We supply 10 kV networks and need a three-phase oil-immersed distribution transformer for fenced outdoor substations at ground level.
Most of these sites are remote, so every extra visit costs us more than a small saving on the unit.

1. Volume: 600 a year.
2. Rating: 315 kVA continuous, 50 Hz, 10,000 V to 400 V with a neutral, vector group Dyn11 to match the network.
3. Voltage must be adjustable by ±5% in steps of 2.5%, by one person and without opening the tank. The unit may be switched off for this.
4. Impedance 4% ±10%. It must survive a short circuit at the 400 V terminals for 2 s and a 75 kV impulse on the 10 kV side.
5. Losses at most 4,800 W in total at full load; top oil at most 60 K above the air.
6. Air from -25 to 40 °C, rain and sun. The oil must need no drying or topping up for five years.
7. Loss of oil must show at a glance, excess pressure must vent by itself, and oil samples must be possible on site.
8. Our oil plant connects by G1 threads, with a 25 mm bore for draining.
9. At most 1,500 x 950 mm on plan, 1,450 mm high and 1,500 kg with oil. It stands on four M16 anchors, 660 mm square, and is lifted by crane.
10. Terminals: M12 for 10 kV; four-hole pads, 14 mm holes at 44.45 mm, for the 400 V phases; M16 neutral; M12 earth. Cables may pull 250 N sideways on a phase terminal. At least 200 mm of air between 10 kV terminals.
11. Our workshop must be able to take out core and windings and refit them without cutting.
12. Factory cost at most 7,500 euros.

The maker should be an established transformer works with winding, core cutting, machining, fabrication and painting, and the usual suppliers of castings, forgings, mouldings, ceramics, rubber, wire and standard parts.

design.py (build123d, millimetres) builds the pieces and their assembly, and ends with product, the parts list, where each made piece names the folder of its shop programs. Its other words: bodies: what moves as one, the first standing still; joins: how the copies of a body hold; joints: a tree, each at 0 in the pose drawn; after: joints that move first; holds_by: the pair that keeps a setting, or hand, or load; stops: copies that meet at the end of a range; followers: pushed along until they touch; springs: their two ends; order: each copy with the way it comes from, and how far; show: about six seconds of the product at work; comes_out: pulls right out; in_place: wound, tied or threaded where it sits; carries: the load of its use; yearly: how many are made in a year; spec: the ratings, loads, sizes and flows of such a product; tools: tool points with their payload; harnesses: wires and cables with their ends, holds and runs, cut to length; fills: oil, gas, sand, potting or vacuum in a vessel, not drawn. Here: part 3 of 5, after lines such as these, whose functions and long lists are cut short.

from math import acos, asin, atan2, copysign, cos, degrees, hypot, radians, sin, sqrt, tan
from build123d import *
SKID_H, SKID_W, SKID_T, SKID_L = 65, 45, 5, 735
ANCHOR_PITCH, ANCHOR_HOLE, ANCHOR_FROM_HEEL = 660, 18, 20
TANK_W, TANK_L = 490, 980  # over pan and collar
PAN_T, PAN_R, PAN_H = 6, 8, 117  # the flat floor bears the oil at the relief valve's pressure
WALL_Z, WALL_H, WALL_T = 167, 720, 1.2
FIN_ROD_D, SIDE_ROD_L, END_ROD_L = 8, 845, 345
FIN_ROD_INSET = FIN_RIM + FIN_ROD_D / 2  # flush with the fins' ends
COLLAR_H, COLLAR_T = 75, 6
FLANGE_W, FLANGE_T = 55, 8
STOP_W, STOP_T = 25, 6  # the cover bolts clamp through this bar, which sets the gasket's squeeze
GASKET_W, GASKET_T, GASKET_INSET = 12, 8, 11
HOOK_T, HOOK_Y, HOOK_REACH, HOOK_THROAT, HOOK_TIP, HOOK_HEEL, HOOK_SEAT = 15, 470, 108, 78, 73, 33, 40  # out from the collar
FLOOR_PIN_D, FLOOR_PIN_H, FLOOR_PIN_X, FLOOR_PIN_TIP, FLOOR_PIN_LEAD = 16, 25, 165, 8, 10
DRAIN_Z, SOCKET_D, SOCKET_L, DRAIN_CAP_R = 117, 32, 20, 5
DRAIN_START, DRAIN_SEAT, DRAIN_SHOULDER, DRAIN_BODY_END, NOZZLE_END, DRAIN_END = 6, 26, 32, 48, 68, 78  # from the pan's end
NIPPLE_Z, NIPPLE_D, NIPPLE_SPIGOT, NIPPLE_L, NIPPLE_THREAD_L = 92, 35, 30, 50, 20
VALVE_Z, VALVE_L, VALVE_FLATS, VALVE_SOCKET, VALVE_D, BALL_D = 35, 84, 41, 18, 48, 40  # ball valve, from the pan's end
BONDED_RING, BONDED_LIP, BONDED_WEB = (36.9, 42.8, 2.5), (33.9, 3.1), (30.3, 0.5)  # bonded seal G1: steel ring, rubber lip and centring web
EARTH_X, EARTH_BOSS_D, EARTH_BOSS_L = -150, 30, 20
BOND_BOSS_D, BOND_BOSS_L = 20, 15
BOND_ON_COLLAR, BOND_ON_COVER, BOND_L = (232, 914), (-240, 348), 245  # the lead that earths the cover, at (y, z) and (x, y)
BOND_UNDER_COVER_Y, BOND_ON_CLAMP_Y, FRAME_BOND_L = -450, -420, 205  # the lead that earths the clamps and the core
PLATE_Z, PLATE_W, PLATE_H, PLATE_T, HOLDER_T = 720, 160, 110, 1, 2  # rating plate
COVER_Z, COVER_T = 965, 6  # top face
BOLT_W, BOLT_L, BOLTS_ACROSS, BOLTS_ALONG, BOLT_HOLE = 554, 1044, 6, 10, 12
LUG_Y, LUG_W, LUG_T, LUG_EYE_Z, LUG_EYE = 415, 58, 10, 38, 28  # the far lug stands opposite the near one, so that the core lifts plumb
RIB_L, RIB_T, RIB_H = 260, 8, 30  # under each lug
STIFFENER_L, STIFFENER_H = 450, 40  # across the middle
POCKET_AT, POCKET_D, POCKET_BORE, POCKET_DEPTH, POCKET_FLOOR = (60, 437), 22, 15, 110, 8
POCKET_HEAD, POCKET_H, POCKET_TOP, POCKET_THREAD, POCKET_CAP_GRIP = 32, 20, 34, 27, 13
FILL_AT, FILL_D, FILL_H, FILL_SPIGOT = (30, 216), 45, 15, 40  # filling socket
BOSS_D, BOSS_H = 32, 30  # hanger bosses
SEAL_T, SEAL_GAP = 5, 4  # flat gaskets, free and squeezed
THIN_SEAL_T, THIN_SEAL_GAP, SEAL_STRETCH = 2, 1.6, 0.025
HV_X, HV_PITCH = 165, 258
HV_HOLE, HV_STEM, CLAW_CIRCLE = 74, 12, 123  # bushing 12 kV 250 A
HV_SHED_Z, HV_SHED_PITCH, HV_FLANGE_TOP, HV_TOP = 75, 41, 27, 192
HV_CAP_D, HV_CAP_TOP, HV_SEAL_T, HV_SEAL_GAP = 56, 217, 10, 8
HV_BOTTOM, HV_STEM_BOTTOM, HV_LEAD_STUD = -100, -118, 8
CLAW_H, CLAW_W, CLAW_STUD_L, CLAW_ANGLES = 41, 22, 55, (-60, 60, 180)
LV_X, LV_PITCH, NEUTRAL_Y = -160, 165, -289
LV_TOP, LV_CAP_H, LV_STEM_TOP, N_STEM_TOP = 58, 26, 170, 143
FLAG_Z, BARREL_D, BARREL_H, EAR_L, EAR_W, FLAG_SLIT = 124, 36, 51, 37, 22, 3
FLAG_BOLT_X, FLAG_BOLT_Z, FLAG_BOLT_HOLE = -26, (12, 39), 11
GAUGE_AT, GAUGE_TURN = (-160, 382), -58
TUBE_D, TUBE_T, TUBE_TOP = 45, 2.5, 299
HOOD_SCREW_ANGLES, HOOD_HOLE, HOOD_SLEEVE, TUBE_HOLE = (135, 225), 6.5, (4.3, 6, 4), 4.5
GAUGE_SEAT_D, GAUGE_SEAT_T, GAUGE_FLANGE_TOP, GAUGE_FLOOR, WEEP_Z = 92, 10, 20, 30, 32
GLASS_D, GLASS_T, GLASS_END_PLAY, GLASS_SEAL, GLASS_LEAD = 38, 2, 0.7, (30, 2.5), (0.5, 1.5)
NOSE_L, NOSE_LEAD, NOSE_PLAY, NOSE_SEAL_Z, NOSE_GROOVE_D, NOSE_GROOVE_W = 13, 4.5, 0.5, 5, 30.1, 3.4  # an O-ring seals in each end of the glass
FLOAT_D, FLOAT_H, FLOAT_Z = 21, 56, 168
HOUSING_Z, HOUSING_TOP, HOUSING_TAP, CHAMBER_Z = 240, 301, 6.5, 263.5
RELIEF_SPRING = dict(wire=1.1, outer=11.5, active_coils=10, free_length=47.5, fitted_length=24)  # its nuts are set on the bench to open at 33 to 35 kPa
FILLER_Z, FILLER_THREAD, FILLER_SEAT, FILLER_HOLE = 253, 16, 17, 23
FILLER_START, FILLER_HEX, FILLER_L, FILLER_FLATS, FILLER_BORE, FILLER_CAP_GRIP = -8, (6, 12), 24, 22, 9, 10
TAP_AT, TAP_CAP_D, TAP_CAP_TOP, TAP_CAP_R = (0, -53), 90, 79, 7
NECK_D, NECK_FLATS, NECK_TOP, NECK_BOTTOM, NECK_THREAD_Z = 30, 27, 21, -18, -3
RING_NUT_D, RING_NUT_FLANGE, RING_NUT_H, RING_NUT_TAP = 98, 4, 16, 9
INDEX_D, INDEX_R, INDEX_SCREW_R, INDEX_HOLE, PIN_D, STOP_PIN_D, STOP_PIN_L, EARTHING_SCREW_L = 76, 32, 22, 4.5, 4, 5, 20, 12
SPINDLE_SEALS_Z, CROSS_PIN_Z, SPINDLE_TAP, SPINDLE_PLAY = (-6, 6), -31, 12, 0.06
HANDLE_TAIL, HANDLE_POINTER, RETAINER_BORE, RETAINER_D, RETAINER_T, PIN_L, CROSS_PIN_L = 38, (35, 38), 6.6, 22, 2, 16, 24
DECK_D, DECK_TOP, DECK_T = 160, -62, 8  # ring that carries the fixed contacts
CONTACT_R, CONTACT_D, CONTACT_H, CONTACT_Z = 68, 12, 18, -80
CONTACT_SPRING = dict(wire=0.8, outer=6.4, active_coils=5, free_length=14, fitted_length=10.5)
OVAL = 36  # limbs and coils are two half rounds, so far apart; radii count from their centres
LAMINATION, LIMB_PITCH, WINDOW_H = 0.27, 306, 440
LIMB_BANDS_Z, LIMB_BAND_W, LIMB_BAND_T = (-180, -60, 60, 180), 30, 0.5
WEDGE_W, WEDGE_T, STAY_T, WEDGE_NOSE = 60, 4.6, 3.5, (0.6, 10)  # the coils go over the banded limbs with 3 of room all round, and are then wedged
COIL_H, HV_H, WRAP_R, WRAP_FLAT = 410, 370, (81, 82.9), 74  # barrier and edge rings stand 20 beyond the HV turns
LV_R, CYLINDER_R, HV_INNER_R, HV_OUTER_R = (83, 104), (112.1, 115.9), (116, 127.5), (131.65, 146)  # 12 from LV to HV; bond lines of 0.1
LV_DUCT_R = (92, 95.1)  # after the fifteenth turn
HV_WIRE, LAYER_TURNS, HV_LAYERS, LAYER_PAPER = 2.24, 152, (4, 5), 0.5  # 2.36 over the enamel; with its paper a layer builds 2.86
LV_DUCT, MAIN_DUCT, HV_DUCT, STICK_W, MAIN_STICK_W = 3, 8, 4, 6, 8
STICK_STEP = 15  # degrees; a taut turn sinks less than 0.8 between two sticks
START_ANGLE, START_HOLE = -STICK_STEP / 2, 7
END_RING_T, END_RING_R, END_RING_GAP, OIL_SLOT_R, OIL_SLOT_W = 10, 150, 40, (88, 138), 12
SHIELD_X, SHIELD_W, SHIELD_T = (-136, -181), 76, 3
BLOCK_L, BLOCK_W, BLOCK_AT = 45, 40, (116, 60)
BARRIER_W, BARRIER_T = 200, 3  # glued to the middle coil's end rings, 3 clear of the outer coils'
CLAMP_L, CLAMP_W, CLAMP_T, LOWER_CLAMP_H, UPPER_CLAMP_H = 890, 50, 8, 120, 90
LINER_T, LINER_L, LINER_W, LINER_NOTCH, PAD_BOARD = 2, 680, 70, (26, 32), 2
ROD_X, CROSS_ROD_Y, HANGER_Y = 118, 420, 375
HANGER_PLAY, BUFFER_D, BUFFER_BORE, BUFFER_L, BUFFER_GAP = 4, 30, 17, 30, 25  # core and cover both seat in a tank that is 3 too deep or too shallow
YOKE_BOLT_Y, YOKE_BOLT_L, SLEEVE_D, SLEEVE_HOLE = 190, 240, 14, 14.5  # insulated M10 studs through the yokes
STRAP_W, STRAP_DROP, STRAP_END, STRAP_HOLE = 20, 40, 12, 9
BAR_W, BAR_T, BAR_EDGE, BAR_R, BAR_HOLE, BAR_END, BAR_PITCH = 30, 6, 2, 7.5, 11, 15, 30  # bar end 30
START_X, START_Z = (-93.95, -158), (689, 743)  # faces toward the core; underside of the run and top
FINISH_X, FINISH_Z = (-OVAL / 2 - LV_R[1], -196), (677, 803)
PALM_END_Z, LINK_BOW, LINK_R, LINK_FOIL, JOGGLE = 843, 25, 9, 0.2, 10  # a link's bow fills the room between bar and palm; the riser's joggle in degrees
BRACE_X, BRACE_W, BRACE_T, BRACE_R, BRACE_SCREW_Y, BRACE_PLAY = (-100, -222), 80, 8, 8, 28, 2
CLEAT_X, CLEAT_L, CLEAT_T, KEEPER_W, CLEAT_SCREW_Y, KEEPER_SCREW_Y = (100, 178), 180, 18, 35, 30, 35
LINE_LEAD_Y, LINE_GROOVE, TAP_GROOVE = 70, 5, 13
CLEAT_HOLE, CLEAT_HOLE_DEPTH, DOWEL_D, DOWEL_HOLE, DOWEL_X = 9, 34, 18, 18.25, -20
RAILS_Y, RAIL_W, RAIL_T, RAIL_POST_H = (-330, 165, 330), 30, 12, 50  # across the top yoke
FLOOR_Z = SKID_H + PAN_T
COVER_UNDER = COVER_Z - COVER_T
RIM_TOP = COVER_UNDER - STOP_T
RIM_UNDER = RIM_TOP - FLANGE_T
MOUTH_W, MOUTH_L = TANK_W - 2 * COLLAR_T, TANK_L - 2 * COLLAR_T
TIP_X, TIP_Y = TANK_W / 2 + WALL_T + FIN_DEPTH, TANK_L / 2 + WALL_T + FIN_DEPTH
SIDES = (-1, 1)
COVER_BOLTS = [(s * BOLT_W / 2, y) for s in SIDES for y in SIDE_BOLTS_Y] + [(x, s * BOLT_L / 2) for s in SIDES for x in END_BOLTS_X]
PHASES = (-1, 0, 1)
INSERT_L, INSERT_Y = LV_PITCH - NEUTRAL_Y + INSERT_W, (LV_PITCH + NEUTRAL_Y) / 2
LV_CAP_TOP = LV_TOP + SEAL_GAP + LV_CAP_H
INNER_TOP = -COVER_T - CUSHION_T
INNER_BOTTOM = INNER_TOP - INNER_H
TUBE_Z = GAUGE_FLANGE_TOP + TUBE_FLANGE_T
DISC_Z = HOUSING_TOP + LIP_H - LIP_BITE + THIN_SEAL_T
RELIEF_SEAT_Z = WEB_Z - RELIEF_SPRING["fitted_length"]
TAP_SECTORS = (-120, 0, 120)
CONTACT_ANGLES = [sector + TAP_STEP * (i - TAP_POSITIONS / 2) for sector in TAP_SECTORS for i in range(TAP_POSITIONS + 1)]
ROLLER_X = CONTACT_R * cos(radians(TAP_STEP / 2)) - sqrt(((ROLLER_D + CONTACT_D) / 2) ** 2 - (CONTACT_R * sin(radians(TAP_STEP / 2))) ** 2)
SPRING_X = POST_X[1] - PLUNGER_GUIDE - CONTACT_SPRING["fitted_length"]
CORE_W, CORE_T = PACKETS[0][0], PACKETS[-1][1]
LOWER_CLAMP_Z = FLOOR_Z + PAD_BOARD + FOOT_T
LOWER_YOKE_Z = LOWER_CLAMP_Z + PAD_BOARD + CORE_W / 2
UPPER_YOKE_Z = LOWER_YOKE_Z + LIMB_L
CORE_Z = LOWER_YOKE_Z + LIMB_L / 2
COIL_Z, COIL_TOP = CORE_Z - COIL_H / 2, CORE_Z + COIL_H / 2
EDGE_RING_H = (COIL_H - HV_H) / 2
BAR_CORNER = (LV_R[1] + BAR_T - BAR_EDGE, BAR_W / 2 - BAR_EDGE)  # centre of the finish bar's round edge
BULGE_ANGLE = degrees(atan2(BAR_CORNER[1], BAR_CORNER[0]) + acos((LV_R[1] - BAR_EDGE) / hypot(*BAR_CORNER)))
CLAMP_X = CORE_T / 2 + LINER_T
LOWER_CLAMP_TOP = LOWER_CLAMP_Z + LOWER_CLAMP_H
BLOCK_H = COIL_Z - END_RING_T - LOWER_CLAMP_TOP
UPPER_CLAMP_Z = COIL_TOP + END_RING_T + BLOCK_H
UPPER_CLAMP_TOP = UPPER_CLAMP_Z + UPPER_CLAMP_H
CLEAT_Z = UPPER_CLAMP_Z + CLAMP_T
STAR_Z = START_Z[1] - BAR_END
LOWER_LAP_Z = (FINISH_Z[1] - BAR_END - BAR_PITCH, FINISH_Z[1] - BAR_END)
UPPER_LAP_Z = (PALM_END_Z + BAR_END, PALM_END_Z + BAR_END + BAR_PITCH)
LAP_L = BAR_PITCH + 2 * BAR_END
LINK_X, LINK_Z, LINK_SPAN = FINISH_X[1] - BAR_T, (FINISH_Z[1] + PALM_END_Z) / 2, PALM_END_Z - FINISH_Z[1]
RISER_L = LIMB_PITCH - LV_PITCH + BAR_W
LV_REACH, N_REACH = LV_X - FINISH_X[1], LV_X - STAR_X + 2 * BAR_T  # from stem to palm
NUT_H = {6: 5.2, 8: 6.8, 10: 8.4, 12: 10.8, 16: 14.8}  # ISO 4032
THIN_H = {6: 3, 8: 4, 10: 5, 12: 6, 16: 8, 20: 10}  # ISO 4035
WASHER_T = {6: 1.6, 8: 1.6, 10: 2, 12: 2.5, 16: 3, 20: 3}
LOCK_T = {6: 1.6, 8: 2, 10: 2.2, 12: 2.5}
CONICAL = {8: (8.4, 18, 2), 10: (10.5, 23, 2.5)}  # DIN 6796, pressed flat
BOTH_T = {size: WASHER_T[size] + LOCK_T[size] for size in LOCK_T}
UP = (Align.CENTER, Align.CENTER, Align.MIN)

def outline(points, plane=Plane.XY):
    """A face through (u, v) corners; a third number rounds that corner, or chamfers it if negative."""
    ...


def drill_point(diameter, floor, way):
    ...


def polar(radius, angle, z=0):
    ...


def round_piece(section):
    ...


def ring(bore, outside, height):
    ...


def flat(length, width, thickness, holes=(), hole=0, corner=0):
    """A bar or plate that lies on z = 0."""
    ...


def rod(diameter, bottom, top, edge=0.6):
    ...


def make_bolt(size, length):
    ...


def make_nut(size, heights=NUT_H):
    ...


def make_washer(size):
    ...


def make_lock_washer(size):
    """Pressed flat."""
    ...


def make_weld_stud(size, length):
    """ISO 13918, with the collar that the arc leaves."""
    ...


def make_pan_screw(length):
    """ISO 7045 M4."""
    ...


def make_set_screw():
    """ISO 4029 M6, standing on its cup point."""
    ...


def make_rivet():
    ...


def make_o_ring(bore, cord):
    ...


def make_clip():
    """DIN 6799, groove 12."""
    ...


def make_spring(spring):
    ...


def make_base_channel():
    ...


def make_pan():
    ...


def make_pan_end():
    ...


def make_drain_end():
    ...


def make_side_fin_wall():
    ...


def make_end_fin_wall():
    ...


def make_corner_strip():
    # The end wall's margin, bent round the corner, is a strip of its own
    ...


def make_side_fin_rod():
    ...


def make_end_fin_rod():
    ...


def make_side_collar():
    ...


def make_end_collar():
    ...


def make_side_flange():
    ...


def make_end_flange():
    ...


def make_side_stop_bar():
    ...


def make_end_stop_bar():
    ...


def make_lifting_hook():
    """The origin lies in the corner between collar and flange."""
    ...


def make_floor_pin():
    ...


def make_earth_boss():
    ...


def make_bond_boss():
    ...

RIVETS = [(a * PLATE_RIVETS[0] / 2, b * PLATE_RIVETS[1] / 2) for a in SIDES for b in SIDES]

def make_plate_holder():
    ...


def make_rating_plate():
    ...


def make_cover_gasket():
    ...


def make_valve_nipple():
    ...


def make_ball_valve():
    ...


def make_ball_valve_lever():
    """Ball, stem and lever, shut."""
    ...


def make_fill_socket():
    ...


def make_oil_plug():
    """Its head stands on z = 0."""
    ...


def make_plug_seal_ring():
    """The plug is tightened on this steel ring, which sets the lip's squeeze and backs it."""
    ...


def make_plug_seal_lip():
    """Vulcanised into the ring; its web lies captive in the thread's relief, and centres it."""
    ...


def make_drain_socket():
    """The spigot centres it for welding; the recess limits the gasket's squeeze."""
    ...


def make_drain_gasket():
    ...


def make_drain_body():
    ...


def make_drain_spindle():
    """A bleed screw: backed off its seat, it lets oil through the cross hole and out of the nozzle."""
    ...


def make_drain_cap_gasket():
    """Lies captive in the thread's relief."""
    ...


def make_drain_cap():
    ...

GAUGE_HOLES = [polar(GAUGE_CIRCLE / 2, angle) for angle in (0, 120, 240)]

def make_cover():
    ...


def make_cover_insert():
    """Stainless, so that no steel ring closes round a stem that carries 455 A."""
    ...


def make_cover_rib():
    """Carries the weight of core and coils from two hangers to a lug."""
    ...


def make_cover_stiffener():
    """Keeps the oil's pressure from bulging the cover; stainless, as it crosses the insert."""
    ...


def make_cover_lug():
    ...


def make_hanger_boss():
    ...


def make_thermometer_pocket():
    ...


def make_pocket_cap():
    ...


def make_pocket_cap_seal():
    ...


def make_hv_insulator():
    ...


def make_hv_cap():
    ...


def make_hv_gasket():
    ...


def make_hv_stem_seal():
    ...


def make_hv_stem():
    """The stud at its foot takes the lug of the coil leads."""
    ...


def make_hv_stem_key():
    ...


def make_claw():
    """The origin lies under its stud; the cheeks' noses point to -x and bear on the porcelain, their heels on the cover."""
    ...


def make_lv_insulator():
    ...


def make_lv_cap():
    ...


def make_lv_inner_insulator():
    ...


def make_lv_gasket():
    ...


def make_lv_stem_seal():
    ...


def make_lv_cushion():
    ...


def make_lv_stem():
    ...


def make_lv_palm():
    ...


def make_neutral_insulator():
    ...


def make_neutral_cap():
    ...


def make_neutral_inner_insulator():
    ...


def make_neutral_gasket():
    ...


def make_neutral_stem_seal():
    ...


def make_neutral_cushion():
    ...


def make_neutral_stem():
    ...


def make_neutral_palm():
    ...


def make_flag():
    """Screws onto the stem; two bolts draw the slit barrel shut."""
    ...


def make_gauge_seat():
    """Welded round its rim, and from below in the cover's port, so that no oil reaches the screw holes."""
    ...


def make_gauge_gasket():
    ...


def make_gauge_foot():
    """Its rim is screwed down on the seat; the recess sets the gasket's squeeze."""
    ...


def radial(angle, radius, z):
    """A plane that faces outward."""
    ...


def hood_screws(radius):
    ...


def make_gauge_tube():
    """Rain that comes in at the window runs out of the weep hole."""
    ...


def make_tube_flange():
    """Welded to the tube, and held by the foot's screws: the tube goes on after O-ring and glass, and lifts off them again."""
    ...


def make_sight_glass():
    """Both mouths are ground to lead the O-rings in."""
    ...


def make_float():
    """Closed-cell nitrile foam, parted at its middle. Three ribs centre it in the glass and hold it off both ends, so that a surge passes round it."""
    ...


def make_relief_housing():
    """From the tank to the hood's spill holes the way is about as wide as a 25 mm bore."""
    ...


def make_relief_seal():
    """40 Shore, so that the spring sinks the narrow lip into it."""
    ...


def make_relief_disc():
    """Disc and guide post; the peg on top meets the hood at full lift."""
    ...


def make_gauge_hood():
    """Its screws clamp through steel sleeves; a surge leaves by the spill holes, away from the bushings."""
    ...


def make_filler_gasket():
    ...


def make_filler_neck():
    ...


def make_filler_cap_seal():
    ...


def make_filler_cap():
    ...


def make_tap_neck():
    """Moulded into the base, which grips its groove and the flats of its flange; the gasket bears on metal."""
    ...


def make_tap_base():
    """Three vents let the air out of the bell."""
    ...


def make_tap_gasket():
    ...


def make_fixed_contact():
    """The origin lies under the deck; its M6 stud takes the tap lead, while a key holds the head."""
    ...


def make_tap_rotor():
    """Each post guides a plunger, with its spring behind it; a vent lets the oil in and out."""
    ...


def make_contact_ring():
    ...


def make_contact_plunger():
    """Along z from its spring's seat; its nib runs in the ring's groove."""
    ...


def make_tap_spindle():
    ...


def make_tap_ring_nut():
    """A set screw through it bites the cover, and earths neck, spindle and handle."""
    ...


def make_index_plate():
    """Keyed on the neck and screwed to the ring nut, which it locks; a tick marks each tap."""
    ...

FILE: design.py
def make_core_earth_strap():
    """Pinched against the top yoke and screwed to the clamp: the core's only earth."""
    t, reach = LINER_T, ROD_X - CLAMP_X
    with BuildPart() as part:
        section = [(0, -STRAP_DROP), (0, 0, WASHER_T[8]), (reach + STRAP_END, 0), (reach + STRAP_END, t), (-t, t, t + WASHER_T[8]), (-t, -STRAP_DROP)]
        extrude(outline(section, Plane.XZ), STRAP_W / 2, both=True)
        with Locations((reach, 0)):
            Hole(STRAP_HOLE / 2)
    return part.part


# ================================================================ Coils and their insulation; the LV leads leave toward -x
def oval(radius):
    """The outline of a turn round the limb."""
    with BuildSketch() as sketch:
        SlotCenterToCenter(OVAL, 2 * radius)
    return sketch.sketch


def bulged(radius):
    """The outline of a turn outside the LV coil: it keeps as far from the finish bar as from the foil."""
    with BuildSketch() as sketch:
        with BuildLine():
            front = CenterArc((OVAL / 2, 0), radius, 0, 90)
            back = CenterArc((-OVAL / 2, 0), radius, 90, 90 - BULGE_ANGLE)
            corner = CenterArc((-OVAL / 2 - BAR_CORNER[0], BAR_CORNER[1]), radius - LV_R[1] + BAR_EDGE, 180 - BULGE_ANGLE, BULGE_ANGLE)
            Line(front @ 1, back @ 0)
            Line(back @ 1, corner @ 0)
            Line(corner @ 1, ((corner @ 1).X, 0))
            mirror(about=Plane.XZ)
        make_face()
    return sketch.sketch


def on_turn(radius, angle, half=None):
    """A place on a turn, with its x outward. half: 1 or -1 for the half round toward +x or -x, 0 for the straight between them."""
    half = copysign(1, 90 - abs(angle)) if half is None else half
    return Pos(half * OVAL / 2, 0, 0) * Rot(0, 0, angle) * Pos(radius, 0, 0)


def stick_places(radius, last):
    """Evenly round both half rounds as far as the last angle, with one at each end of the straights."""
    back = [angle for angle in range(90, 271, STICK_STEP) if min(angle, 360 - angle) <= last]
    return [on_turn(radius, angle, 1) for angle in range(-90, 91, STICK_STEP)] + [on_turn(radius, angle, -1) for angle in back]


def winding(turn, radii, height):
    inside, outside = (turn(radius) for radius in radii)
    with BuildPart() as part:
        with BuildSketch():
            add(outside)
            add(inside, mode=Mode.SUBTRACT)
        extrude(amount=height)
    return part.part


def make_limb_wrap():
    """Flattened on the LV side, where the start bar lies."""
    def flattened(radius):
        with BuildSketch() as sketch:
            SlotCenterToCenter(OVAL, 2 * radius)
            with Locations((WRAP_R[0] - radius - WRAP_FLAT - OVAL / 2, 0)):
                Rectangle(radius, 2 * radius, align=(Align.MAX, Align.CENTER), mode=Mode.SUBTRACT)
            fillet(sketch.vertices().group_by(Axis.X)[0], radius - WRAP_R[0] + 10)
        return sketch.sketch

    return winding(flattened, WRAP_R, COIL_H)


def wedge_section(thickness):
    """The nose is bevelled on both faces, to ride over bands and paper."""
    bevel, nose = WEDGE_NOSE
    return [(bevel, 0), (thickness - bevel, 0), (thickness, nose), (thickness, COIL_H), (0, COIL_H), (0, nose)]


def wedge(thickness):
    """Driven down between the limb's bands, at x = 0, and the wrap."""
    with BuildPart() as part:
        extrude(outline(wedge_section(thickness), Plane.XZ), WEDGE_W / 2, both=True)
    return part.part


def make_limb_wedge():
    return wedge(WEDGE_T)


def make_limb_stay():
    """The thinner wedge, behind the start bar."""
    return wedge(STAY_T)


def make_lv_coil():
    """An oil duct parts its turns in two; the foil crosses the duct between the bars."""
    with BuildPart() as part:
        add(winding(oval, (LV_R[0], LV_DUCT_R[0]), COIL_H))
        add(winding(oval, (LV_DUCT_R[1], LV_R[1]), COIL_H))
        with Locations(on_turn(sum(LV_DUCT_R) / 2, 180 - STICK_STEP / 2)):
            Box(2 * LV_DUCT, 2 * STICK_W, COIL_H, align=UP)
    return part.part


def make_lv_duct_stick():
    return flat(LV_DUCT, STICK_W, COIL_H)


def make_main_duct_stick():
    return flat(MAIN_DUCT, MAIN_STICK_W, COIL_H)


def make_barrier_cylinder():
    return winding(bulged, CYLINDER_R, COIL_H)


def make_hv_inner_coil():
    """It starts at the top, and ends there: its wire runs on across the duct into the outer coil."""
    with BuildPart() as part:
        add(winding(bulged, HV_INNER_R, HV_H))
        with Locations((FINISH_X[0] - BAR_T + LV_R[1] - HV_INNER_R[1], 0, HV_H)):
            Box(HV_OUTER_R[0] - HV_INNER_R[1], HV_WIRE, HV_WIRE, align=(Align.MAX, Align.CENTER, Align.MAX))
    return part.part


COIL_START = on_turn(sum(HV_INNER_R) / 2, START_ANGLE)


def make_inner_edge_ring():
    """Paper strip, built up to the layers' thickness; the coil's start is threaded through it."""
    with BuildPart() as part:
        add(winding(bulged, HV_INNER_R, EDGE_RING_H))
        with Locations(COIL_START):
            Hole(START_HOLE / 2)
    return part.part


def make_hv_duct_stick():
    return flat(HV_DUCT, STICK_W, COIL_H)


def make_hv_outer_coil():
    # Drawn as the room that it fills, without the break in its last layer
    return winding(bulged, HV_OUTER_R, HV_H)


def make_outer_edge_ring():
    return winding(bulged, HV_OUTER_R, EDGE_RING_H)


def oil_slots(half):
    """Angle and place of the end ring's slots on one half round, or on the straights."""
    bays = sorted(s * (angle - STICK_STEP / 2) % 360 for s in SIDES for angle in range(STICK_STEP, 180, STICK_STEP))
    angles = [angle for angle in bays if half * cos(radians(angle)) > 0] if half else [90, 270]
    return {angle: on_turn(sum(OIL_SLOT_R) / 2, angle, half) for angle in angles}


def make_end_ring():
    """A slot between each two sticks lets oil into all three ducts; the gap passes the LV bars."""
    rim = bulged(END_RING_R)
    with BuildPart() as part:
        with BuildSketch():
            add(rim)
            SlotCenterToCenter(OVAL, 2 * WRAP_R[0], mode=Mode.SUBTRACT)
            with Locations(*[place for half in (-1, 0, 1) for place in oil_slots(half).values()]):
                SlotOverall(OIL_SLOT_R[1] - OIL_SLOT_R[0], OIL_SLOT_W, mode=Mode.SUBTRACT)
            Rectangle(LIMB_PITCH, END_RING_GAP, align=(Align.MAX, Align.CENTER), mode=Mode.SUBTRACT)
        extrude(amount=END_RING_T)
    return part.part


def make_lead_shield():
    """Bridges the upper end ring's gap, between the HV coil's end and the LV bars that cross it."""
    return flat(SHIELD_X[0] - SHIELD_X[1], SHIELD_W, SHIELD_T)


def make_coil_block():
    return flat(BLOCK_L, BLOCK_W, BLOCK_H)


def make_phase_barrier():
    return flat(BARRIER_W, BARRIER_T, COIL_H + 2 * END_RING_T)


# ================================================================ Bars and lead supports
def lead_bar(x, z, holes):
    """Round-edged bar, welded along the foil's end; cranked out over the coil and up past the clamp. The origin is the coil's."""
    inner, outer, run, top = x[0] - BAR_T / 2, x[1] - BAR_T / 2, z[0] + BAR_T / 2 - COIL_Z, z[1] - COIL_Z
    with BuildPart() as part:
        with BuildLine(Plane.XZ):
            FilletPolyline((inner, 0), (inner, run), (outer, run), (outer, top), radius=BAR_R + BAR_T / 2)
        with BuildSketch():
            with Locations((inner, 0)):
                RectangleRounded(BAR_T, BAR_W, BAR_EDGE)
        sweep()
        with Locations(*[Plane.YZ * Pos(0, top - BAR_END - k * BAR_PITCH) for k in range(holes)]):
            Hole(BAR_HOLE / 2)
    return part.part


def make_lv_start_bar():
    return lead_bar(START_X, START_Z, 1)


def make_lv_finish_bar():
    return lead_bar(FINISH_X, FINISH_Z, 2)


def link_blank(lower_lap):
    """Copper foils, press welded into a lap at each end; the loose bow between them keeps the core's and the cover's movements off the bushing."""
    t, side, bottom, top = BAR_T, LINK_SPAN / 4, -LINK_SPAN / 2 - lower_lap, LINK_SPAN / 2 + LAP_L
    lap, crown = -t / 2, LINK_BOW - t / 2
    with BuildPart() as part:
        with BuildLine(Plane.XZ):
            FilletPolyline((lap, bottom), (lap, -side), (crown, -side), (crown, side), (lap, side), (lap, top), radius=LINK_R)
        with BuildSketch(Plane.XY.offset(bottom)):
            Rectangle(t, BAR_W, align=(Align.MAX, Align.CENTER))
        sweep()
    return part.part


def flexible_link(lower_lap, holes_z):
    with BuildPart() as part:
        add(link_blank(lower_lap))
        with Locations(*[Plane.YZ * Pos(0, z - LINK_Z) for z in holes_z]):
            Hole(BAR_HOLE / 2)
    return part.part


def make_lv_link():
    return flexible_link(LAP_L, LOWER_LAP_Z + UPPER_LAP_Z)


def make_neutral_link():
    """Its lower lap is brazed to the star bar."""
    return flexible_link(BAR_W, UPPER_LAP_Z)


def make_cranked_riser():
    """Along y from an outer coil's finish bar to its link; the joggle brings it into that bar's plane."""
    t, half, run, shift = BAR_T, RISER_L / 2, BAR_T / 2 / tan(radians(JOGGLE)), BAR_T / 2 * tan(radians(JOGGLE / 2))
    with BuildPart() as part:
        section = [(0, -half), (0, -run - shift, BAR_R), (t, run - shift, BAR_R + t), (t, half),
                   (0, half), (0, run + shift, BAR_R), (-t, shift - run, BAR_R + t), (-t, -half)]
        extrude(outline(section), LAP_L / 2, both=True)
        with Locations(*[Plane.YZ * Pos(a * (half - BAR_END), b * BAR_PITCH / 2) for a in SIDES for b in SIDES]):
            Hole(BAR_HOLE / 2)
    return part.part


def make_star_bar():
    """It stands in the yz plane, its thickness toward -x."""
    w, end, top = BAR_W / 2, LIMB_PITCH + BAR_END, FINISH_Z[1] - STAR_Z
    shape = [(-end, -w, 3), (end, -w, 3), (end, w, 3), (NEUTRAL_Y + w, w, 6), (NEUTRAL_Y + w, top, 3), (NEUTRAL_Y - w, top, 3), (NEUTRAL_Y - w, w, 6), (-end, w, 3)]
    with BuildPart() as part:
        extrude(outline(shape, Plane.YZ), -BAR_T)
        with Locations(*[Plane.YZ * Pos(p * LIMB_PITCH, 0) for p in PHASES]):
            Hole(BAR_HOLE / 2)
    return part.part


BRACE_FIXINGS = [(-ROD_X, s * BRACE_SCREW_Y) for s in SIDES]


def make_bar_brace():
    """Holds a coil's two bars against each other's thrust in a short circuit. The origin lies on the coil's axis."""
    with BuildPart() as part:
        with BuildSketch():
            with Locations((sum(BRACE_X) / 2, 0)):
                RectangleRounded(BRACE_X[0] - BRACE_X[1], BRACE_W, BRACE_R)
            with Locations(*[(x[1] - BAR_T / 2, 0) for x in (START_X, FINISH_X)]):
                RectangleRounded(BAR_T + BRACE_PLAY, BAR_W + BRACE_PLAY, BAR_EDGE + BRACE_PLAY / 2, mode=Mode.SUBTRACT)
            with Locations(*BRACE_FIXINGS):
                Circle(CLEAT_HOLE / 2, mode=Mode.SUBTRACT)
        extrude(amount=BRACE_T)
    return part.part


def cleat_half(x0, x1):
    """Cleat and keeper meet at x = 0, where three grooves grip the leads."""
    screw_hole = round_piece([(0, KEEPER_W), (CLEAT_HOLE / 2, KEEPER_W), *drill_point(CLEAT_HOLE, -CLEAT_HOLE_DEPTH, -1)])
    with BuildPart() as part:
        with BuildSketch():
            with Locations(((x0 + x1) / 2, 0)):
                Rectangle(x1 - x0, CLEAT_L)
            Circle(TAP_GROOVE / 2, mode=Mode.SUBTRACT)
            with Locations(*[(0, s * LINE_LEAD_Y) for s in SIDES]):
                Circle(LINE_GROOVE / 2, mode=Mode.SUBTRACT)
        extrude(amount=CLEAT_T)
        with Locations(*[Plane.YZ * Pos(s * KEEPER_SCREW_Y, CLEAT_T / 2) for s in SIDES]):
            add(screw_hole, mode=Mode.SUBTRACT)
    return part.part


CLEAT_FIXINGS = [(ROD_X - CLEAT_X[1], s * CLEAT_SCREW_Y) for s in SIDES]
CLEAT_DOWELS = [(DOWEL_X, s * KEEPER_SCREW_Y) for s in SIDES]


def make_lead_cleat():
    with BuildPart() as part:
        add(cleat_half(CLEAT_X[0] - CLEAT_X[1], 0))
        with Locations(*CLEAT_FIXINGS):
            Hole(CLEAT_HOLE / 2)
        with Locations(*CLEAT_DOWELS):
            Hole(DOWEL_HOLE / 2)
    return part.part


def make_cross_dowel():
    """The keeper screw's nut: no metal lies between the leads."""
    with BuildPart() as part:
        Cylinder(DOWEL_D / 2, CLEAT_T, align=UP)
        with Locations(Plane.YZ * Pos(0, CLEAT_T / 2)):
            Hole(4)
    return part.part


def make_cleat_keeper():
    return cleat_half(0, KEEPER_W)


RAIL_FIXINGS = [(s * ROD_X, 0) for s in SIDES]


def make_lead_rail():
    """Carries the tap leads of the outer coils clear of the yoke."""
    return flat(2 * ROD_X + RAIL_W, RAIL_W, RAIL_T, RAIL_FIXINGS, CLEAT_HOLE)


def make_rail_post():
    return flat(RAIL_W, RAIL_W, RAIL_POST_H, [(0, 0)], CLEAT_HOLE)


# ================================================================ Places
def at(places, piece, z=0):
    """A copy at each place, z along that place's own axis."""
    return [place * Pos(0, 0, z) * piece for place in places]


def lock_nuts(places, size):
    """A thin nut on each washer and nut."""
    return at(places, make_nut(size, THIN_H), WASHER_T[size] + NUT_H[size])


def in_coils(places):
    return [coil * place for coil in COILS for place in places]


def turned(angle):
    return Rot(0, 0, angle)


def both_sides(place):
    return [place, turned(180) * place]


FLIP = Rot(180, 0, 0)
TO_X, TO_MINUS_X, TO_Y, TO_MINUS_Y = Rot(0, 90, 0), Rot(0, -90, 0), Rot(-90, 0, 0), Rot(90, 0, 0)  # where a piece's z points
CORNERS = [(a, b) for a in SIDES for b in SIDES]
FIN_RODS_Z = (WALL_Z + FIN_ROD_INSET, WALL_Z + WALL_H - FIN_ROD_INSET)
CORNER_STRIPS = [place for s in SIDES for place in both_sides(Pos(TANK_W / 2, s * TANK_L / 2, WALL_Z + WALL_H / 2) * Rot(90 - 90 * s, 0, 0))]
DRAIN = Pos(0, -TANK_L / 2, DRAIN_Z) * TO_MINUS_Y
NIPPLE = Pos(0, TANK_L / 2, NIPPLE_Z) * TO_Y
VALVE = NIPPLE * Pos(0, 0, VALVE_Z)
FILL = Pos(*FILL_AT, COVER_Z)
PORTS = [VALVE * Pos(0, 0, VALVE_L), FILL * Pos(0, 0, FILL_H)]
LUG_GAP = 1.5  # room for a lead's lug
EARTH = Pos(EARTH_X, TANK_L / 2, DRAIN_Z) * TO_Y
BONDS = [Pos(-TANK_W / 2, *BOND_ON_COLLAR) * TO_MINUS_X, Pos(*BOND_ON_COVER, COVER_Z), Pos(-ROD_X, BOND_UNDER_COVER_Y, COVER_UNDER) * FLIP]
BOND_SEATS = [*[boss * Pos(0, 0, BOND_BOSS_L) for boss in BONDS], Pos(-ROD_X, BOND_ON_CLAMP_Y, UPPER_CLAMP_TOP)]
PLATE = Plane((-TIP_X, 0, PLATE_Z), x_dir=(0, -1, 0), z_dir=(-1, 0, 0)).location
RIM_BOLTS = [Pos(x, y, COVER_Z) for x, y in COVER_BOLTS]
RIM_NUTS = [Pos(x, y, RIM_UNDER) * FLIP for x, y in COVER_BOLTS]
POCKET = Pos(*POCKET_AT, COVER_Z)
HV = [Pos(HV_X, p * HV_PITCH, COVER_Z) for p in PHASES]
CLAWS = [bushing * turned(angle) * Pos(CLAW_CIRCLE / 2, 0, 0) for bushing in HV for angle in CLAW_ANGLES]
HV_NUT_Z = HV_CAP_TOP + WASHER_T[12]
HV_LEAD_NUTS = [bushing * Pos(0, 0, HV_BOTTOM - 2 * LUG_GAP) * FLIP for bushing in HV]
LV = [Pos(LV_X, p * LV_PITCH, COVER_Z) for p in PHASES]
NEUTRAL = Pos(LV_X, NEUTRAL_Y, COVER_Z)
N_NUT_Z = LV_CAP_TOP + WASHER_T[16]
FLAG_BOLTS = [bushing * Pos(FLAG_BOLT_X, EAR_W / 2, FLAG_Z + z) * TO_Y for bushing in LV for z in FLAG_BOLT_Z]
FLAG_NUTS = [bolt * Pos(0, 0, -EAR_W) * FLIP for bolt in FLAG_BOLTS]
GAUGE = Pos(*GAUGE_AT, COVER_Z) * turned(GAUGE_TURN)
GAUGE_SCREWS = [GAUGE * Pos(hole) * Pos(0, 0, TUBE_Z) for hole in GAUGE_HOLES]
HOOD_SCREWS = [GAUGE * plane.location for plane in hood_screws(TUBE_D / 2)]
FILLER = GAUGE * radial(180, FILLER_SEAT + THIN_SEAL_GAP, FILLER_Z).location
TAP = Pos(*TAP_AT, COVER_Z)

CONTACTS = [TAP * turned(angle) * Pos(CONTACT_R, 0, DECK_TOP) for angle in CONTACT_ANGLES]
PLUNGERS = [TAP * turned(angle) * Pos(SPRING_X, 0, CONTACT_Z) * TO_X for angle in TAP_SECTORS]
COILS = [Pos(0, p * LIMB_PITCH, COIL_Z) for p in PHASES]
STICKS = {  # outside the LV coil, the last two carry the bulge over the finish bar
    "LV": stick_places(LV_DUCT_R[0] + LV_DUCT / 2, 180),
    "Main": [*stick_places(LV_R[1] + MAIN_DUCT / 2, 180 - BULGE_ANGLE),
             *[Pos(FINISH_X[0] - BAR_T - MAIN_DUCT / 2, s * (BAR_CORNER[1] - MAIN_STICK_W / 2)) for s in SIDES]],
    "HV": [*stick_places(HV_INNER_R[1] + HV_DUCT / 2, 180 - BULGE_ANGLE),
           *[Pos(-BAR_CORNER[0], s * BAR_CORNER[1]) * on_turn(HV_INNER_R[1] + HV_DUCT / 2 - LV_R[1] + BAR_EDGE, s * (180 - BULGE_ANGLE / 2)) for s in SIDES]],
}
LIMB_FACE, LIMB_EDGE = Pos(CORE_T / 2 + LIMB_BAND_T, 0, 0), turned(90) * Pos(CORE_W / 2 + LIMB_BAND_T, 0, 0)
EDGE_RINGS = [place * Pos(0, 0, z) for place in COILS for z in (0, COIL_H - EDGE_RING_H)]
BLOCKS = [Pos(a * BLOCK_AT[0], p * LIMB_PITCH + b * BLOCK_AT[1], z) for z in (LOWER_CLAMP_TOP, COIL_TOP + END_RING_T) for p in PHASES for a, b in CORNERS]
CLAMP_MIDDLES = (LOWER_CLAMP_Z + LOWER_CLAMP_H / 2, UPPER_CLAMP_Z + UPPER_CLAMP_H / 2)
CROSS_RODS = [Pos(0, s * CROSS_ROD_Y, z) * TO_X for z in CLAMP_MIDDLES for s in SIDES]
CROSS_NUTS = [place * side * Pos(0, 0, CLAMP_X + CLAMP_T) for place in CROSS_RODS for side in (Pos(), FLIP)]
YOKE_BOLTS = [Pos(0, s * YOKE_BOLT_Y, z) * TO_X for z in (LOWER_YOKE_Z, UPPER_YOKE_Z) for s in SIDES]
YOKE_NUTS = [place * side * Pos(0, 0, CLAMP_X + CLAMP_T) for place in YOKE_BOLTS for side in (Pos(), FLIP)]
TIE_RODS = [Pos(a * ROD_X, b * LIMB_PITCH / 2, CORE_Z) for a, b in CORNERS]
TIE_NUTS = [place * side * Pos(0, 0, CLEAT_Z - CORE_Z) for side in (FLIP, Pos()) for place in TIE_RODS]
HANGERS = [Pos(a * ROD_X, b * HANGER_Y, 0) for a, b in CORNERS]
HANGER_NUTS = [place * side for side in (Pos(0, 0, UPPER_CLAMP_TOP + BUFFER_GAP), Pos(0, 0, UPPER_CLAMP_TOP - CLAMP_T - HANGER_PLAY) * FLIP) for place in HANGERS]
FEET = [Pos(0, s * LIMB_PITCH, FLOOR_Z) for s in SIDES]
FOOT_SCREWS = [Pos(a * ROD_X, b * LIMB_PITCH, LOWER_CLAMP_Z + CLAMP_T) for a, b in CORNERS]
STRAP_SCREW = Pos(-ROD_X, 0, UPPER_CLAMP_TOP)
BRACES = [Pos(0, p * LIMB_PITCH, UPPER_CLAMP_Z - BRACE_T) for p in PHASES]
BRACE_SCREWS = [place * Pos(hole) * FLIP for place in BRACES for hole in BRACE_FIXINGS]
RAILS = [Pos(0, y, UPPER_CLAMP_TOP + RAIL_POST_H) for y in RAILS_Y]
RAIL_SCREWS = [place * Pos(hole) for place in RAILS for hole in RAIL_FIXINGS]
CLEATS = [Pos(CLEAT_X[1], p * LIMB_PITCH, CLEAT_Z) for p in PHASES]
CLEAT_SCREWS = [place * Pos(ROD_X - CLEAT_X[1], s * CLEAT_SCREW_Y, CLEAT_T) for place in CLEATS for s in SIDES]
KEEPER_SCREWS = [place * Pos(KEEPER_W, s * KEEPER_SCREW_Y, CLEAT_T / 2) * TO_X for place in CLEATS for s in SIDES]
RISERS = [Pos(LINK_X, s * (LIMB_PITCH + LV_PITCH) / 2, sum(LOWER_LAP_Z) / 2) * Rot(90 + 90 * s, 0, 0) for s in SIDES]
BAR_BOLTS = [
    *[Pos(FINISH_X[1], s * LIMB_PITCH, z) * TO_X for s in SIDES for z in LOWER_LAP_Z],
    *[Pos(START_X[1], p * LIMB_PITCH, STAR_Z) * TO_X for p in PHASES],
    *[Pos(LV_X - N_REACH - BAR_T, NEUTRAL_Y, z) * TO_MINUS_X for z in UPPER_LAP_Z],
    *[Pos(LINK_X - BAR_T, p * LV_PITCH, z) * TO_MINUS_X for p in PHASES for z in LOWER_LAP_Z + UPPER_LAP_Z],
]
BAR_NUTS = [bolt * Pos(0, 0, -2 * BAR_T) * FLIP for bolt in BAR_BOLTS]
SQUEEZE, THIN_SQUEEZE = (SEAL_T - SEAL_GAP) / 2, (THIN_SEAL_T - THIN_SEAL_GAP) / 2  # gaskets are drawn at their free thickness

if __name__ == "__main__":
    assembly = Compound(children=[
        # Tank
        *at(both_sides(Pos(0, ANCHOR_FROM_HEEL - ANCHOR_PITCH / 2, 0) * turned(-90)), make_base_channel()),  # Base channel
        Pos(0, 0, SKID_H) * make_pan(),  # Pan-1
        Pos(0, (PAN_T - TANK_L) / 2, SKID_H) * make_drain_end(),  # Drain end-1
        Pos(0, (TANK_L - PAN_T) / 2, SKID_H) * make_pan_end(),  # Pan end-1
        *at(both_sides(Pos(TANK_W / 2, 0, WALL_Z) * turned(-90)), make_side_fin_wall()),  # Side fin wall
        *at(both_sides(Pos(0, TANK_L / 2, WALL_Z)), make_end_fin_wall()),  # End fin wall
        *at(CORNER_STRIPS, make_corner_strip()),  # Corner strip
        *at([place for z in FIN_RODS_Z for place in both_sides(Pos(TIP_X + FIN_ROD_D / 2, 0, z) * TO_Y)], make_side_fin_rod()),  # Side fin rod
        *at([place for z in FIN_RODS_Z for place in both_sides(Pos(0, TIP_Y + FIN_ROD_D / 2, z) * TO_X)], make_end_fin_rod()),  # End fin rod
        *at(both_sides(Pos((TANK_W - COLLAR_T) / 2, 0, RIM_UNDER - COLLAR_H)), make_side_collar()),  # Side collar
        *at(both_sides(Pos(0, (TANK_L - COLLAR_T) / 2, RIM_UNDER - COLLAR_H)), make_end_collar()),  # End collar
        *at(both_sides(Pos((MOUTH_W + FLANGE_W) / 2, 0, RIM_UNDER)), make_side_flange()),  # Side flange
        *at(both_sides(Pos(0, (MOUTH_L + FLANGE_W) / 2, RIM_UNDER)), make_end_flange()),  # End flange
        *at(both_sides(Pos(BOLT_W / 2, 0, RIM_TOP)), make_side_stop_bar()),  # Side stop bar
        *at(both_sides(Pos(0, BOLT_L / 2, RIM_TOP)), make_end_stop_bar()),  # End stop bar
        *at([place for s in SIDES for place in both_sides(Pos(TANK_W / 2, s * HOOK_Y, RIM_UNDER))], make_lifting_hook()),  # Lifting hook
        *at([Pos(a * FLOOR_PIN_X, b * LIMB_PITCH, FLOOR_Z) for a, b in CORNERS], make_floor_pin()),  # Floor pin
        EARTH * make_earth_boss(),  # Earth boss-1
        EARTH * Pos(0, 0, EARTH_BOSS_L) * make_washer(12),  # Earth washer-1
        EARTH * Pos(0, 0, EARTH_BOSS_L + WASHER_T[12]) * make_lock_washer(12),  # Earth lock washer-1
        EARTH * Pos(0, 0, EARTH_BOSS_L + BOTH_T[12]) * make_bolt(12, 20),  # Earth bolt-1
        *at(BONDS, make_bond_boss()),  # Bond boss
        *at(BOND_SEATS, ring(*CONICAL[8]), LUG_GAP),  # Bond washer
        *at(BOND_SEATS, make_bolt(8, 16), LUG_GAP + CONICAL[8][2]),  # Bond screw
        PLATE * make_plate_holder(),  # Plate holder-1
        PLATE * Pos(0, 0, HOLDER_T) * make_rating_plate(),  # Rating plate-1
        *at([PLATE * Pos(rivet) for rivet in RIVETS], make_rivet(), HOLDER_T + PLATE_T),  # Plate rivet
        # Drain valve and filling port
        NIPPLE * make_valve_nipple(),  # Valve nipple-1
        VALVE * make_ball_valve(),  # Ball valve-1
        VALVE * make_ball_valve_lever(),  # Ball valve lever-1
        FILL * make_fill_socket(),  # Fill socket-1
        *at(PORTS, make_plug_seal_ring()),  # Plug seal ring
        *at(PORTS, make_plug_seal_lip()),  # Plug seal lip
        *at(PORTS, make_oil_plug(), BONDED_RING[2]),  # Oil plug
        # Sampling drain
        DRAIN * make_drain_socket(),  # Drain socket-1
        DRAIN * Pos(0, 0, SOCKET_L - THIN_SEAL_GAP - THIN_SQUEEZE) * make_drain_gasket(),  # Drain gasket-1
        DRAIN * make_drain_body(),  # Drain body-1
        DRAIN * make_drain_spindle(),  # Drain spindle-1
        DRAIN * Pos(0, 0, DRAIN_SHOULDER - THIN_SQUEEZE) * make_drain_cap_gasket(),  # Drain cap gasket-1
        DRAIN * make_drain_cap(),  # Drain cap-1
        # Cover
        Pos(0, 0, RIM_TOP + (STOP_T - GASKET_T) / 2) * make_cover_gasket(),  # Cover gasket-1
        Pos(0, 0, COVER_Z) * make_cover(),  # Cover-1
        *at(both_sides(Pos(0, -LUG_Y, COVER_Z) * turned(90)), make_cover_lug()),  # Cover lug
        Pos(LV_X, INSERT_Y, COVER_UNDER) * make_cover_insert(),  # Cover insert-1
        *at(both_sides(Pos(0, -LUG_Y, COVER_UNDER - RIB_H)), make_cover_rib()),  # Cover rib
        Pos(0, LV_PITCH / 2, COVER_UNDER - STIFFENER_H) * make_cover_stiffener(),  # Cover stiffener-1
        *at(HANGERS, make_hanger_boss(), COVER_UNDER - BOSS_H),  # Hanger boss
        POCKET * make_thermometer_pocket(),  # Thermometer pocket-1
        POCKET * Pos(0, 0, POCKET_TOP - 2 * THIN_SQUEEZE) * make_pocket_cap_seal(),  # Pocket cap seal-1
        POCKET * Pos(0, 0, POCKET_TOP - POCKET_CAP_GRIP) * make_pocket_cap(),  # Pocket cap-1
        *at(RIM_BOLTS, make_bolt(10, 40), WASHER_T[10]),  # Cover bolt
        *at(RIM_BOLTS + RIM_NUTS, make_washer(10)),  # Cover washer
        *at(RIM_NUTS, make_nut(10), WASHER_T[10]),  # Cover nut
        # HV bushings
        *at(HV, make_hv_gasket(), -SQUEEZE),  # HV gasket
        *at(HV, make_hv_insulator()),  # HV insulator
        *at(CLAWS, make_weld_stud(10, CLAW_STUD_L)),  # Claw stud
        *at(CLAWS[0:3], make_claw()),  # Claw A
        *at(CLAWS[3:6], make_claw()),  # Claw B
        *at(CLAWS[6:9], make_claw()),  # Claw C
        *at(CLAWS, make_washer(10), CLAW_H),  # Claw washer
        *at(CLAWS, make_nut(10), CLAW_H + WASHER_T[10]),  # Claw nut
        *at(HV, make_hv_stem()),  # HV stem
        *at(HV, make_hv_stem_key(), HV_BOTTOM),  # HV stem key
        *at(HV, make_hv_stem_seal(), HV_TOP + (HV_SEAL_GAP - HV_SEAL_T) / 2),  # HV stem seal
        *at(HV, make_hv_cap()),  # HV cap
        *at([place * Pos(0, 0, z) for z in (HV_CAP_TOP, HV_NUT_Z + 2 * THIN_H[12]) for place in HV], make_washer(12)),  # HV washer
        *at([place * Pos(0, 0, HV_NUT_Z + z) for z in (0, THIN_H[12], 2 * THIN_H[12] + WASHER_T[12]) for place in HV], make_nut(12, THIN_H)),  # HV nut
        *at(HV_LEAD_NUTS, make_washer(HV_LEAD_STUD)),  # HV lead washer
        *at(HV_LEAD_NUTS, make_nut(HV_LEAD_STUD), WASHER_T[HV_LEAD_STUD]),  # HV lead nut
        *lock_nuts(HV_LEAD_NUTS, HV_LEAD_STUD),  # HV lead lock nut
        # LV bushings
        *at(LV, make_lv_gasket(), -SQUEEZE),  # LV gasket
        *at(LV, make_lv_insulator()),  # LV insulator
        *at(LV, make_lv_cushion(), INNER_TOP),  # LV cushion
        *at(LV, make_lv_inner_insulator(), INNER_BOTTOM),  # LV inner insulator
        *at(LV, make_lv_stem()),  # LV stem
        *at([place * turned(180) for place in LV], make_lv_palm(), INNER_BOTTOM),  # LV palm
        *at(LV, make_lv_stem_seal(), LV_TOP - SQUEEZE),  # LV stem seal
        *at(LV, make_lv_cap(), LV_TOP + SEAL_GAP),  # LV cap
        *at(LV, make_washer(20), LV_CAP_TOP),  # LV washer
        *at(LV, make_nut(20, THIN_H), LV_CAP_TOP + WASHER_T[20]),  # LV nut
        *at(LV, make_flag(), FLAG_Z),  # Flag
        *at(FLAG_BOLTS, make_bolt(10, 50), WASHER_T[10]),  # Flag bolt
        *at(FLAG_BOLTS + FLAG_NUTS, make_washer(10)),  # Flag washer
        *at(FLAG_NUTS, make_lock_washer(10), WASHER_T[10]),  # Flag lock washer
        *at(FLAG_NUTS, make_nut(10), BOTH_T[10]),  # Flag nut
        NEUTRAL * Pos(0, 0, -SQUEEZE) * make_neutral_gasket(),  # Neutral gasket-1
        NEUTRAL * make_neutral_insulator(),  # Neutral insulator-1
        NEUTRAL * Pos(0, 0, INNER_TOP) * make_neutral_cushion(),  # Neutral cushion-1
        NEUTRAL * Pos(0, 0, INNER_BOTTOM) * make_neutral_inner_insulator(),  # Neutral inner insulator-1
        NEUTRAL * make_neutral_stem(),  # Neutral stem-1
        NEUTRAL * turned(180) * Pos(0, 0, INNER_BOTTOM) * make_neutral_palm(),  # Neutral palm-1
        NEUTRAL * Pos(0, 0, LV_TOP - SQUEEZE) * make_neutral_stem_seal(),  # Neutral stem seal-1
        NEUTRAL * Pos(0, 0, LV_TOP + SEAL_GAP) * make_neutral_cap(),  # Neutral cap-1
        *at([NEUTRAL * Pos(0, 0, z) for z in (LV_CAP_TOP, N_NUT_Z + THIN_H[16], N_NUT_Z + THIN_H[16] + WASHER_T[16])], make_washer(16)),  # Neutral washer
        *at([NEUTRAL * Pos(0, 0, N_NUT_Z + z) for z in (0, THIN_H[16] + 2 * WASHER_T[16])], make_nut(16, THIN_H)),  # Neutral nut
        # Oil gauge and relief valve
        GAUGE * make_gauge_seat(),  # Gauge seat-1
        GAUGE * Pos(0, 0, GAUGE_SEAT_T - SQUEEZE) * make_gauge_gasket(),  # Gauge gasket-1
        GAUGE * make_gauge_foot(),  # Gauge foot-1
        GAUGE * Pos(0, 0, GAUGE_FLANGE_TOP) * make_tube_flange(),  # Tube flange-1
        *at(GAUGE_SCREWS, make_washer(8)),  # Gauge washer
        *at(GAUGE_SCREWS, make_bolt(8, 25), WASHER_T[8]),  # Gauge screw
        GAUGE * make_gauge_tube(),  # Gauge tube-1
        *at([GAUGE * Pos(0, 0, z) for z in (GAUGE_FLOOR + NOSE_SEAL_Z, HOUSING_Z - NOSE_SEAL_Z)], make_o_ring(*GLASS_SEAL)),  # Glass O-ring
        GAUGE * Pos(0, 0, GAUGE_FLOOR) * make_sight_glass(),  # Sight glass-1
        GAUGE * Pos(0, 0, FLOAT_Z) * make_float(),  # Float-1
        GAUGE * make_relief_housing(),  # Relief housing-1
        GAUGE * Pos(0, 0, DISC_Z - THIN_SEAL_T) * make_relief_seal(),  # Relief seal-1
        GAUGE * make_relief_disc(),  # Relief disc-1
        GAUGE * Pos(0, 0, RELIEF_SEAT_Z) * make_spring(RELIEF_SPRING),  # Relief spring-1
        GAUGE * Pos(0, 0, RELIEF_SEAT_Z - WASHER_T[6]) * make_washer(6),  # Relief washer-1
        *at([GAUGE * Pos(0, 0, RELIEF_SEAT_Z - WASHER_T[6] - k * THIN_H[6]) for k in (1, 2)], make_nut(6, THIN_H)),  # Relief nut
        GAUGE * make_gauge_hood(),  # Gauge hood-1
        *at(HOOD_SCREWS, ring(*HOOD_SLEEVE)),  # Hood sleeve
        *at(HOOD_SCREWS, make_pan_screw(12), HOOD_SLEEVE[2]),  # Hood screw
        FILLER * Pos(0, 0, THIN_SQUEEZE - THIN_SEAL_T) * make_filler_gasket(),  # Filler gasket-1
        FILLER * make_filler_neck(),  # Filler neck-1
        FILLER * Pos(0, 0, FILLER_L - 2 * THIN_SQUEEZE) * make_filler_cap_seal(),  # Filler cap seal-1
        FILLER * Pos(0, 0, FILLER_L - FILLER_CAP_GRIP) * make_filler_cap(),  # Filler cap-1
        # Tap changer
        TAP * make_tap_neck(),  # Tap neck-1
        TAP * make_tap_base(),  # Tap base-1
        TAP * Pos(0, 0, SQUEEZE - COVER_T - SEAL_T) * make_tap_gasket(),  # Tap gasket-1
        *at(CONTACTS, make_fixed_contact(), -DECK_T),  # Fixed contact
        *at(CONTACTS, make_nut(6, THIN_H)),  # Contact nut
        *at(CONTACTS, make_lock_washer(6), THIN_H[6] + LUG_GAP),  # Tap lead lock washer
        *at(CONTACTS, make_nut(6), THIN_H[6] + LUG_GAP + LOCK_T[6]),  # Tap lead nut
        TAP * make_tap_rotor(),  # Tap rotor-1
        *at(PLUNGERS, make_spring(CONTACT_SPRING)),  # Contact spring
        *at(PLUNGERS, make_contact_plunger()),  # Contact plunger
        *at([TAP * Pos(polar(ROLLER_X, angle, CONTACT_Z)) for angle in TAP_SECTORS], make_contact_ring()),  # Contact ring
        TAP * make_tap_spindle(),  # Tap spindle-1
        TAP * Pos(0, -CROSS_PIN_L / 2, CROSS_PIN_Z) * TO_Y * rod(PIN_D, 0, CROSS_PIN_L, 0.4),  # Rotor pin-1
        *at([TAP * Pos(0, 0, z) for z in SPINDLE_SEALS_Z], make_o_ring(12, 2.5)),  # Spindle O-ring
        TAP * Pos(0, 0, NECK_TOP) * make_clip(),  # Spindle clip-1
        TAP * make_tap_ring_nut(),  # Tap ring nut-1
        TAP * Pos(-INDEX_SCREW_R, 0, 0) * make_set_screw(),  # Earthing screw-1
        TAP * Pos(0, 0, RING_NUT_H) * make_index_plate(),  # Index plate-1
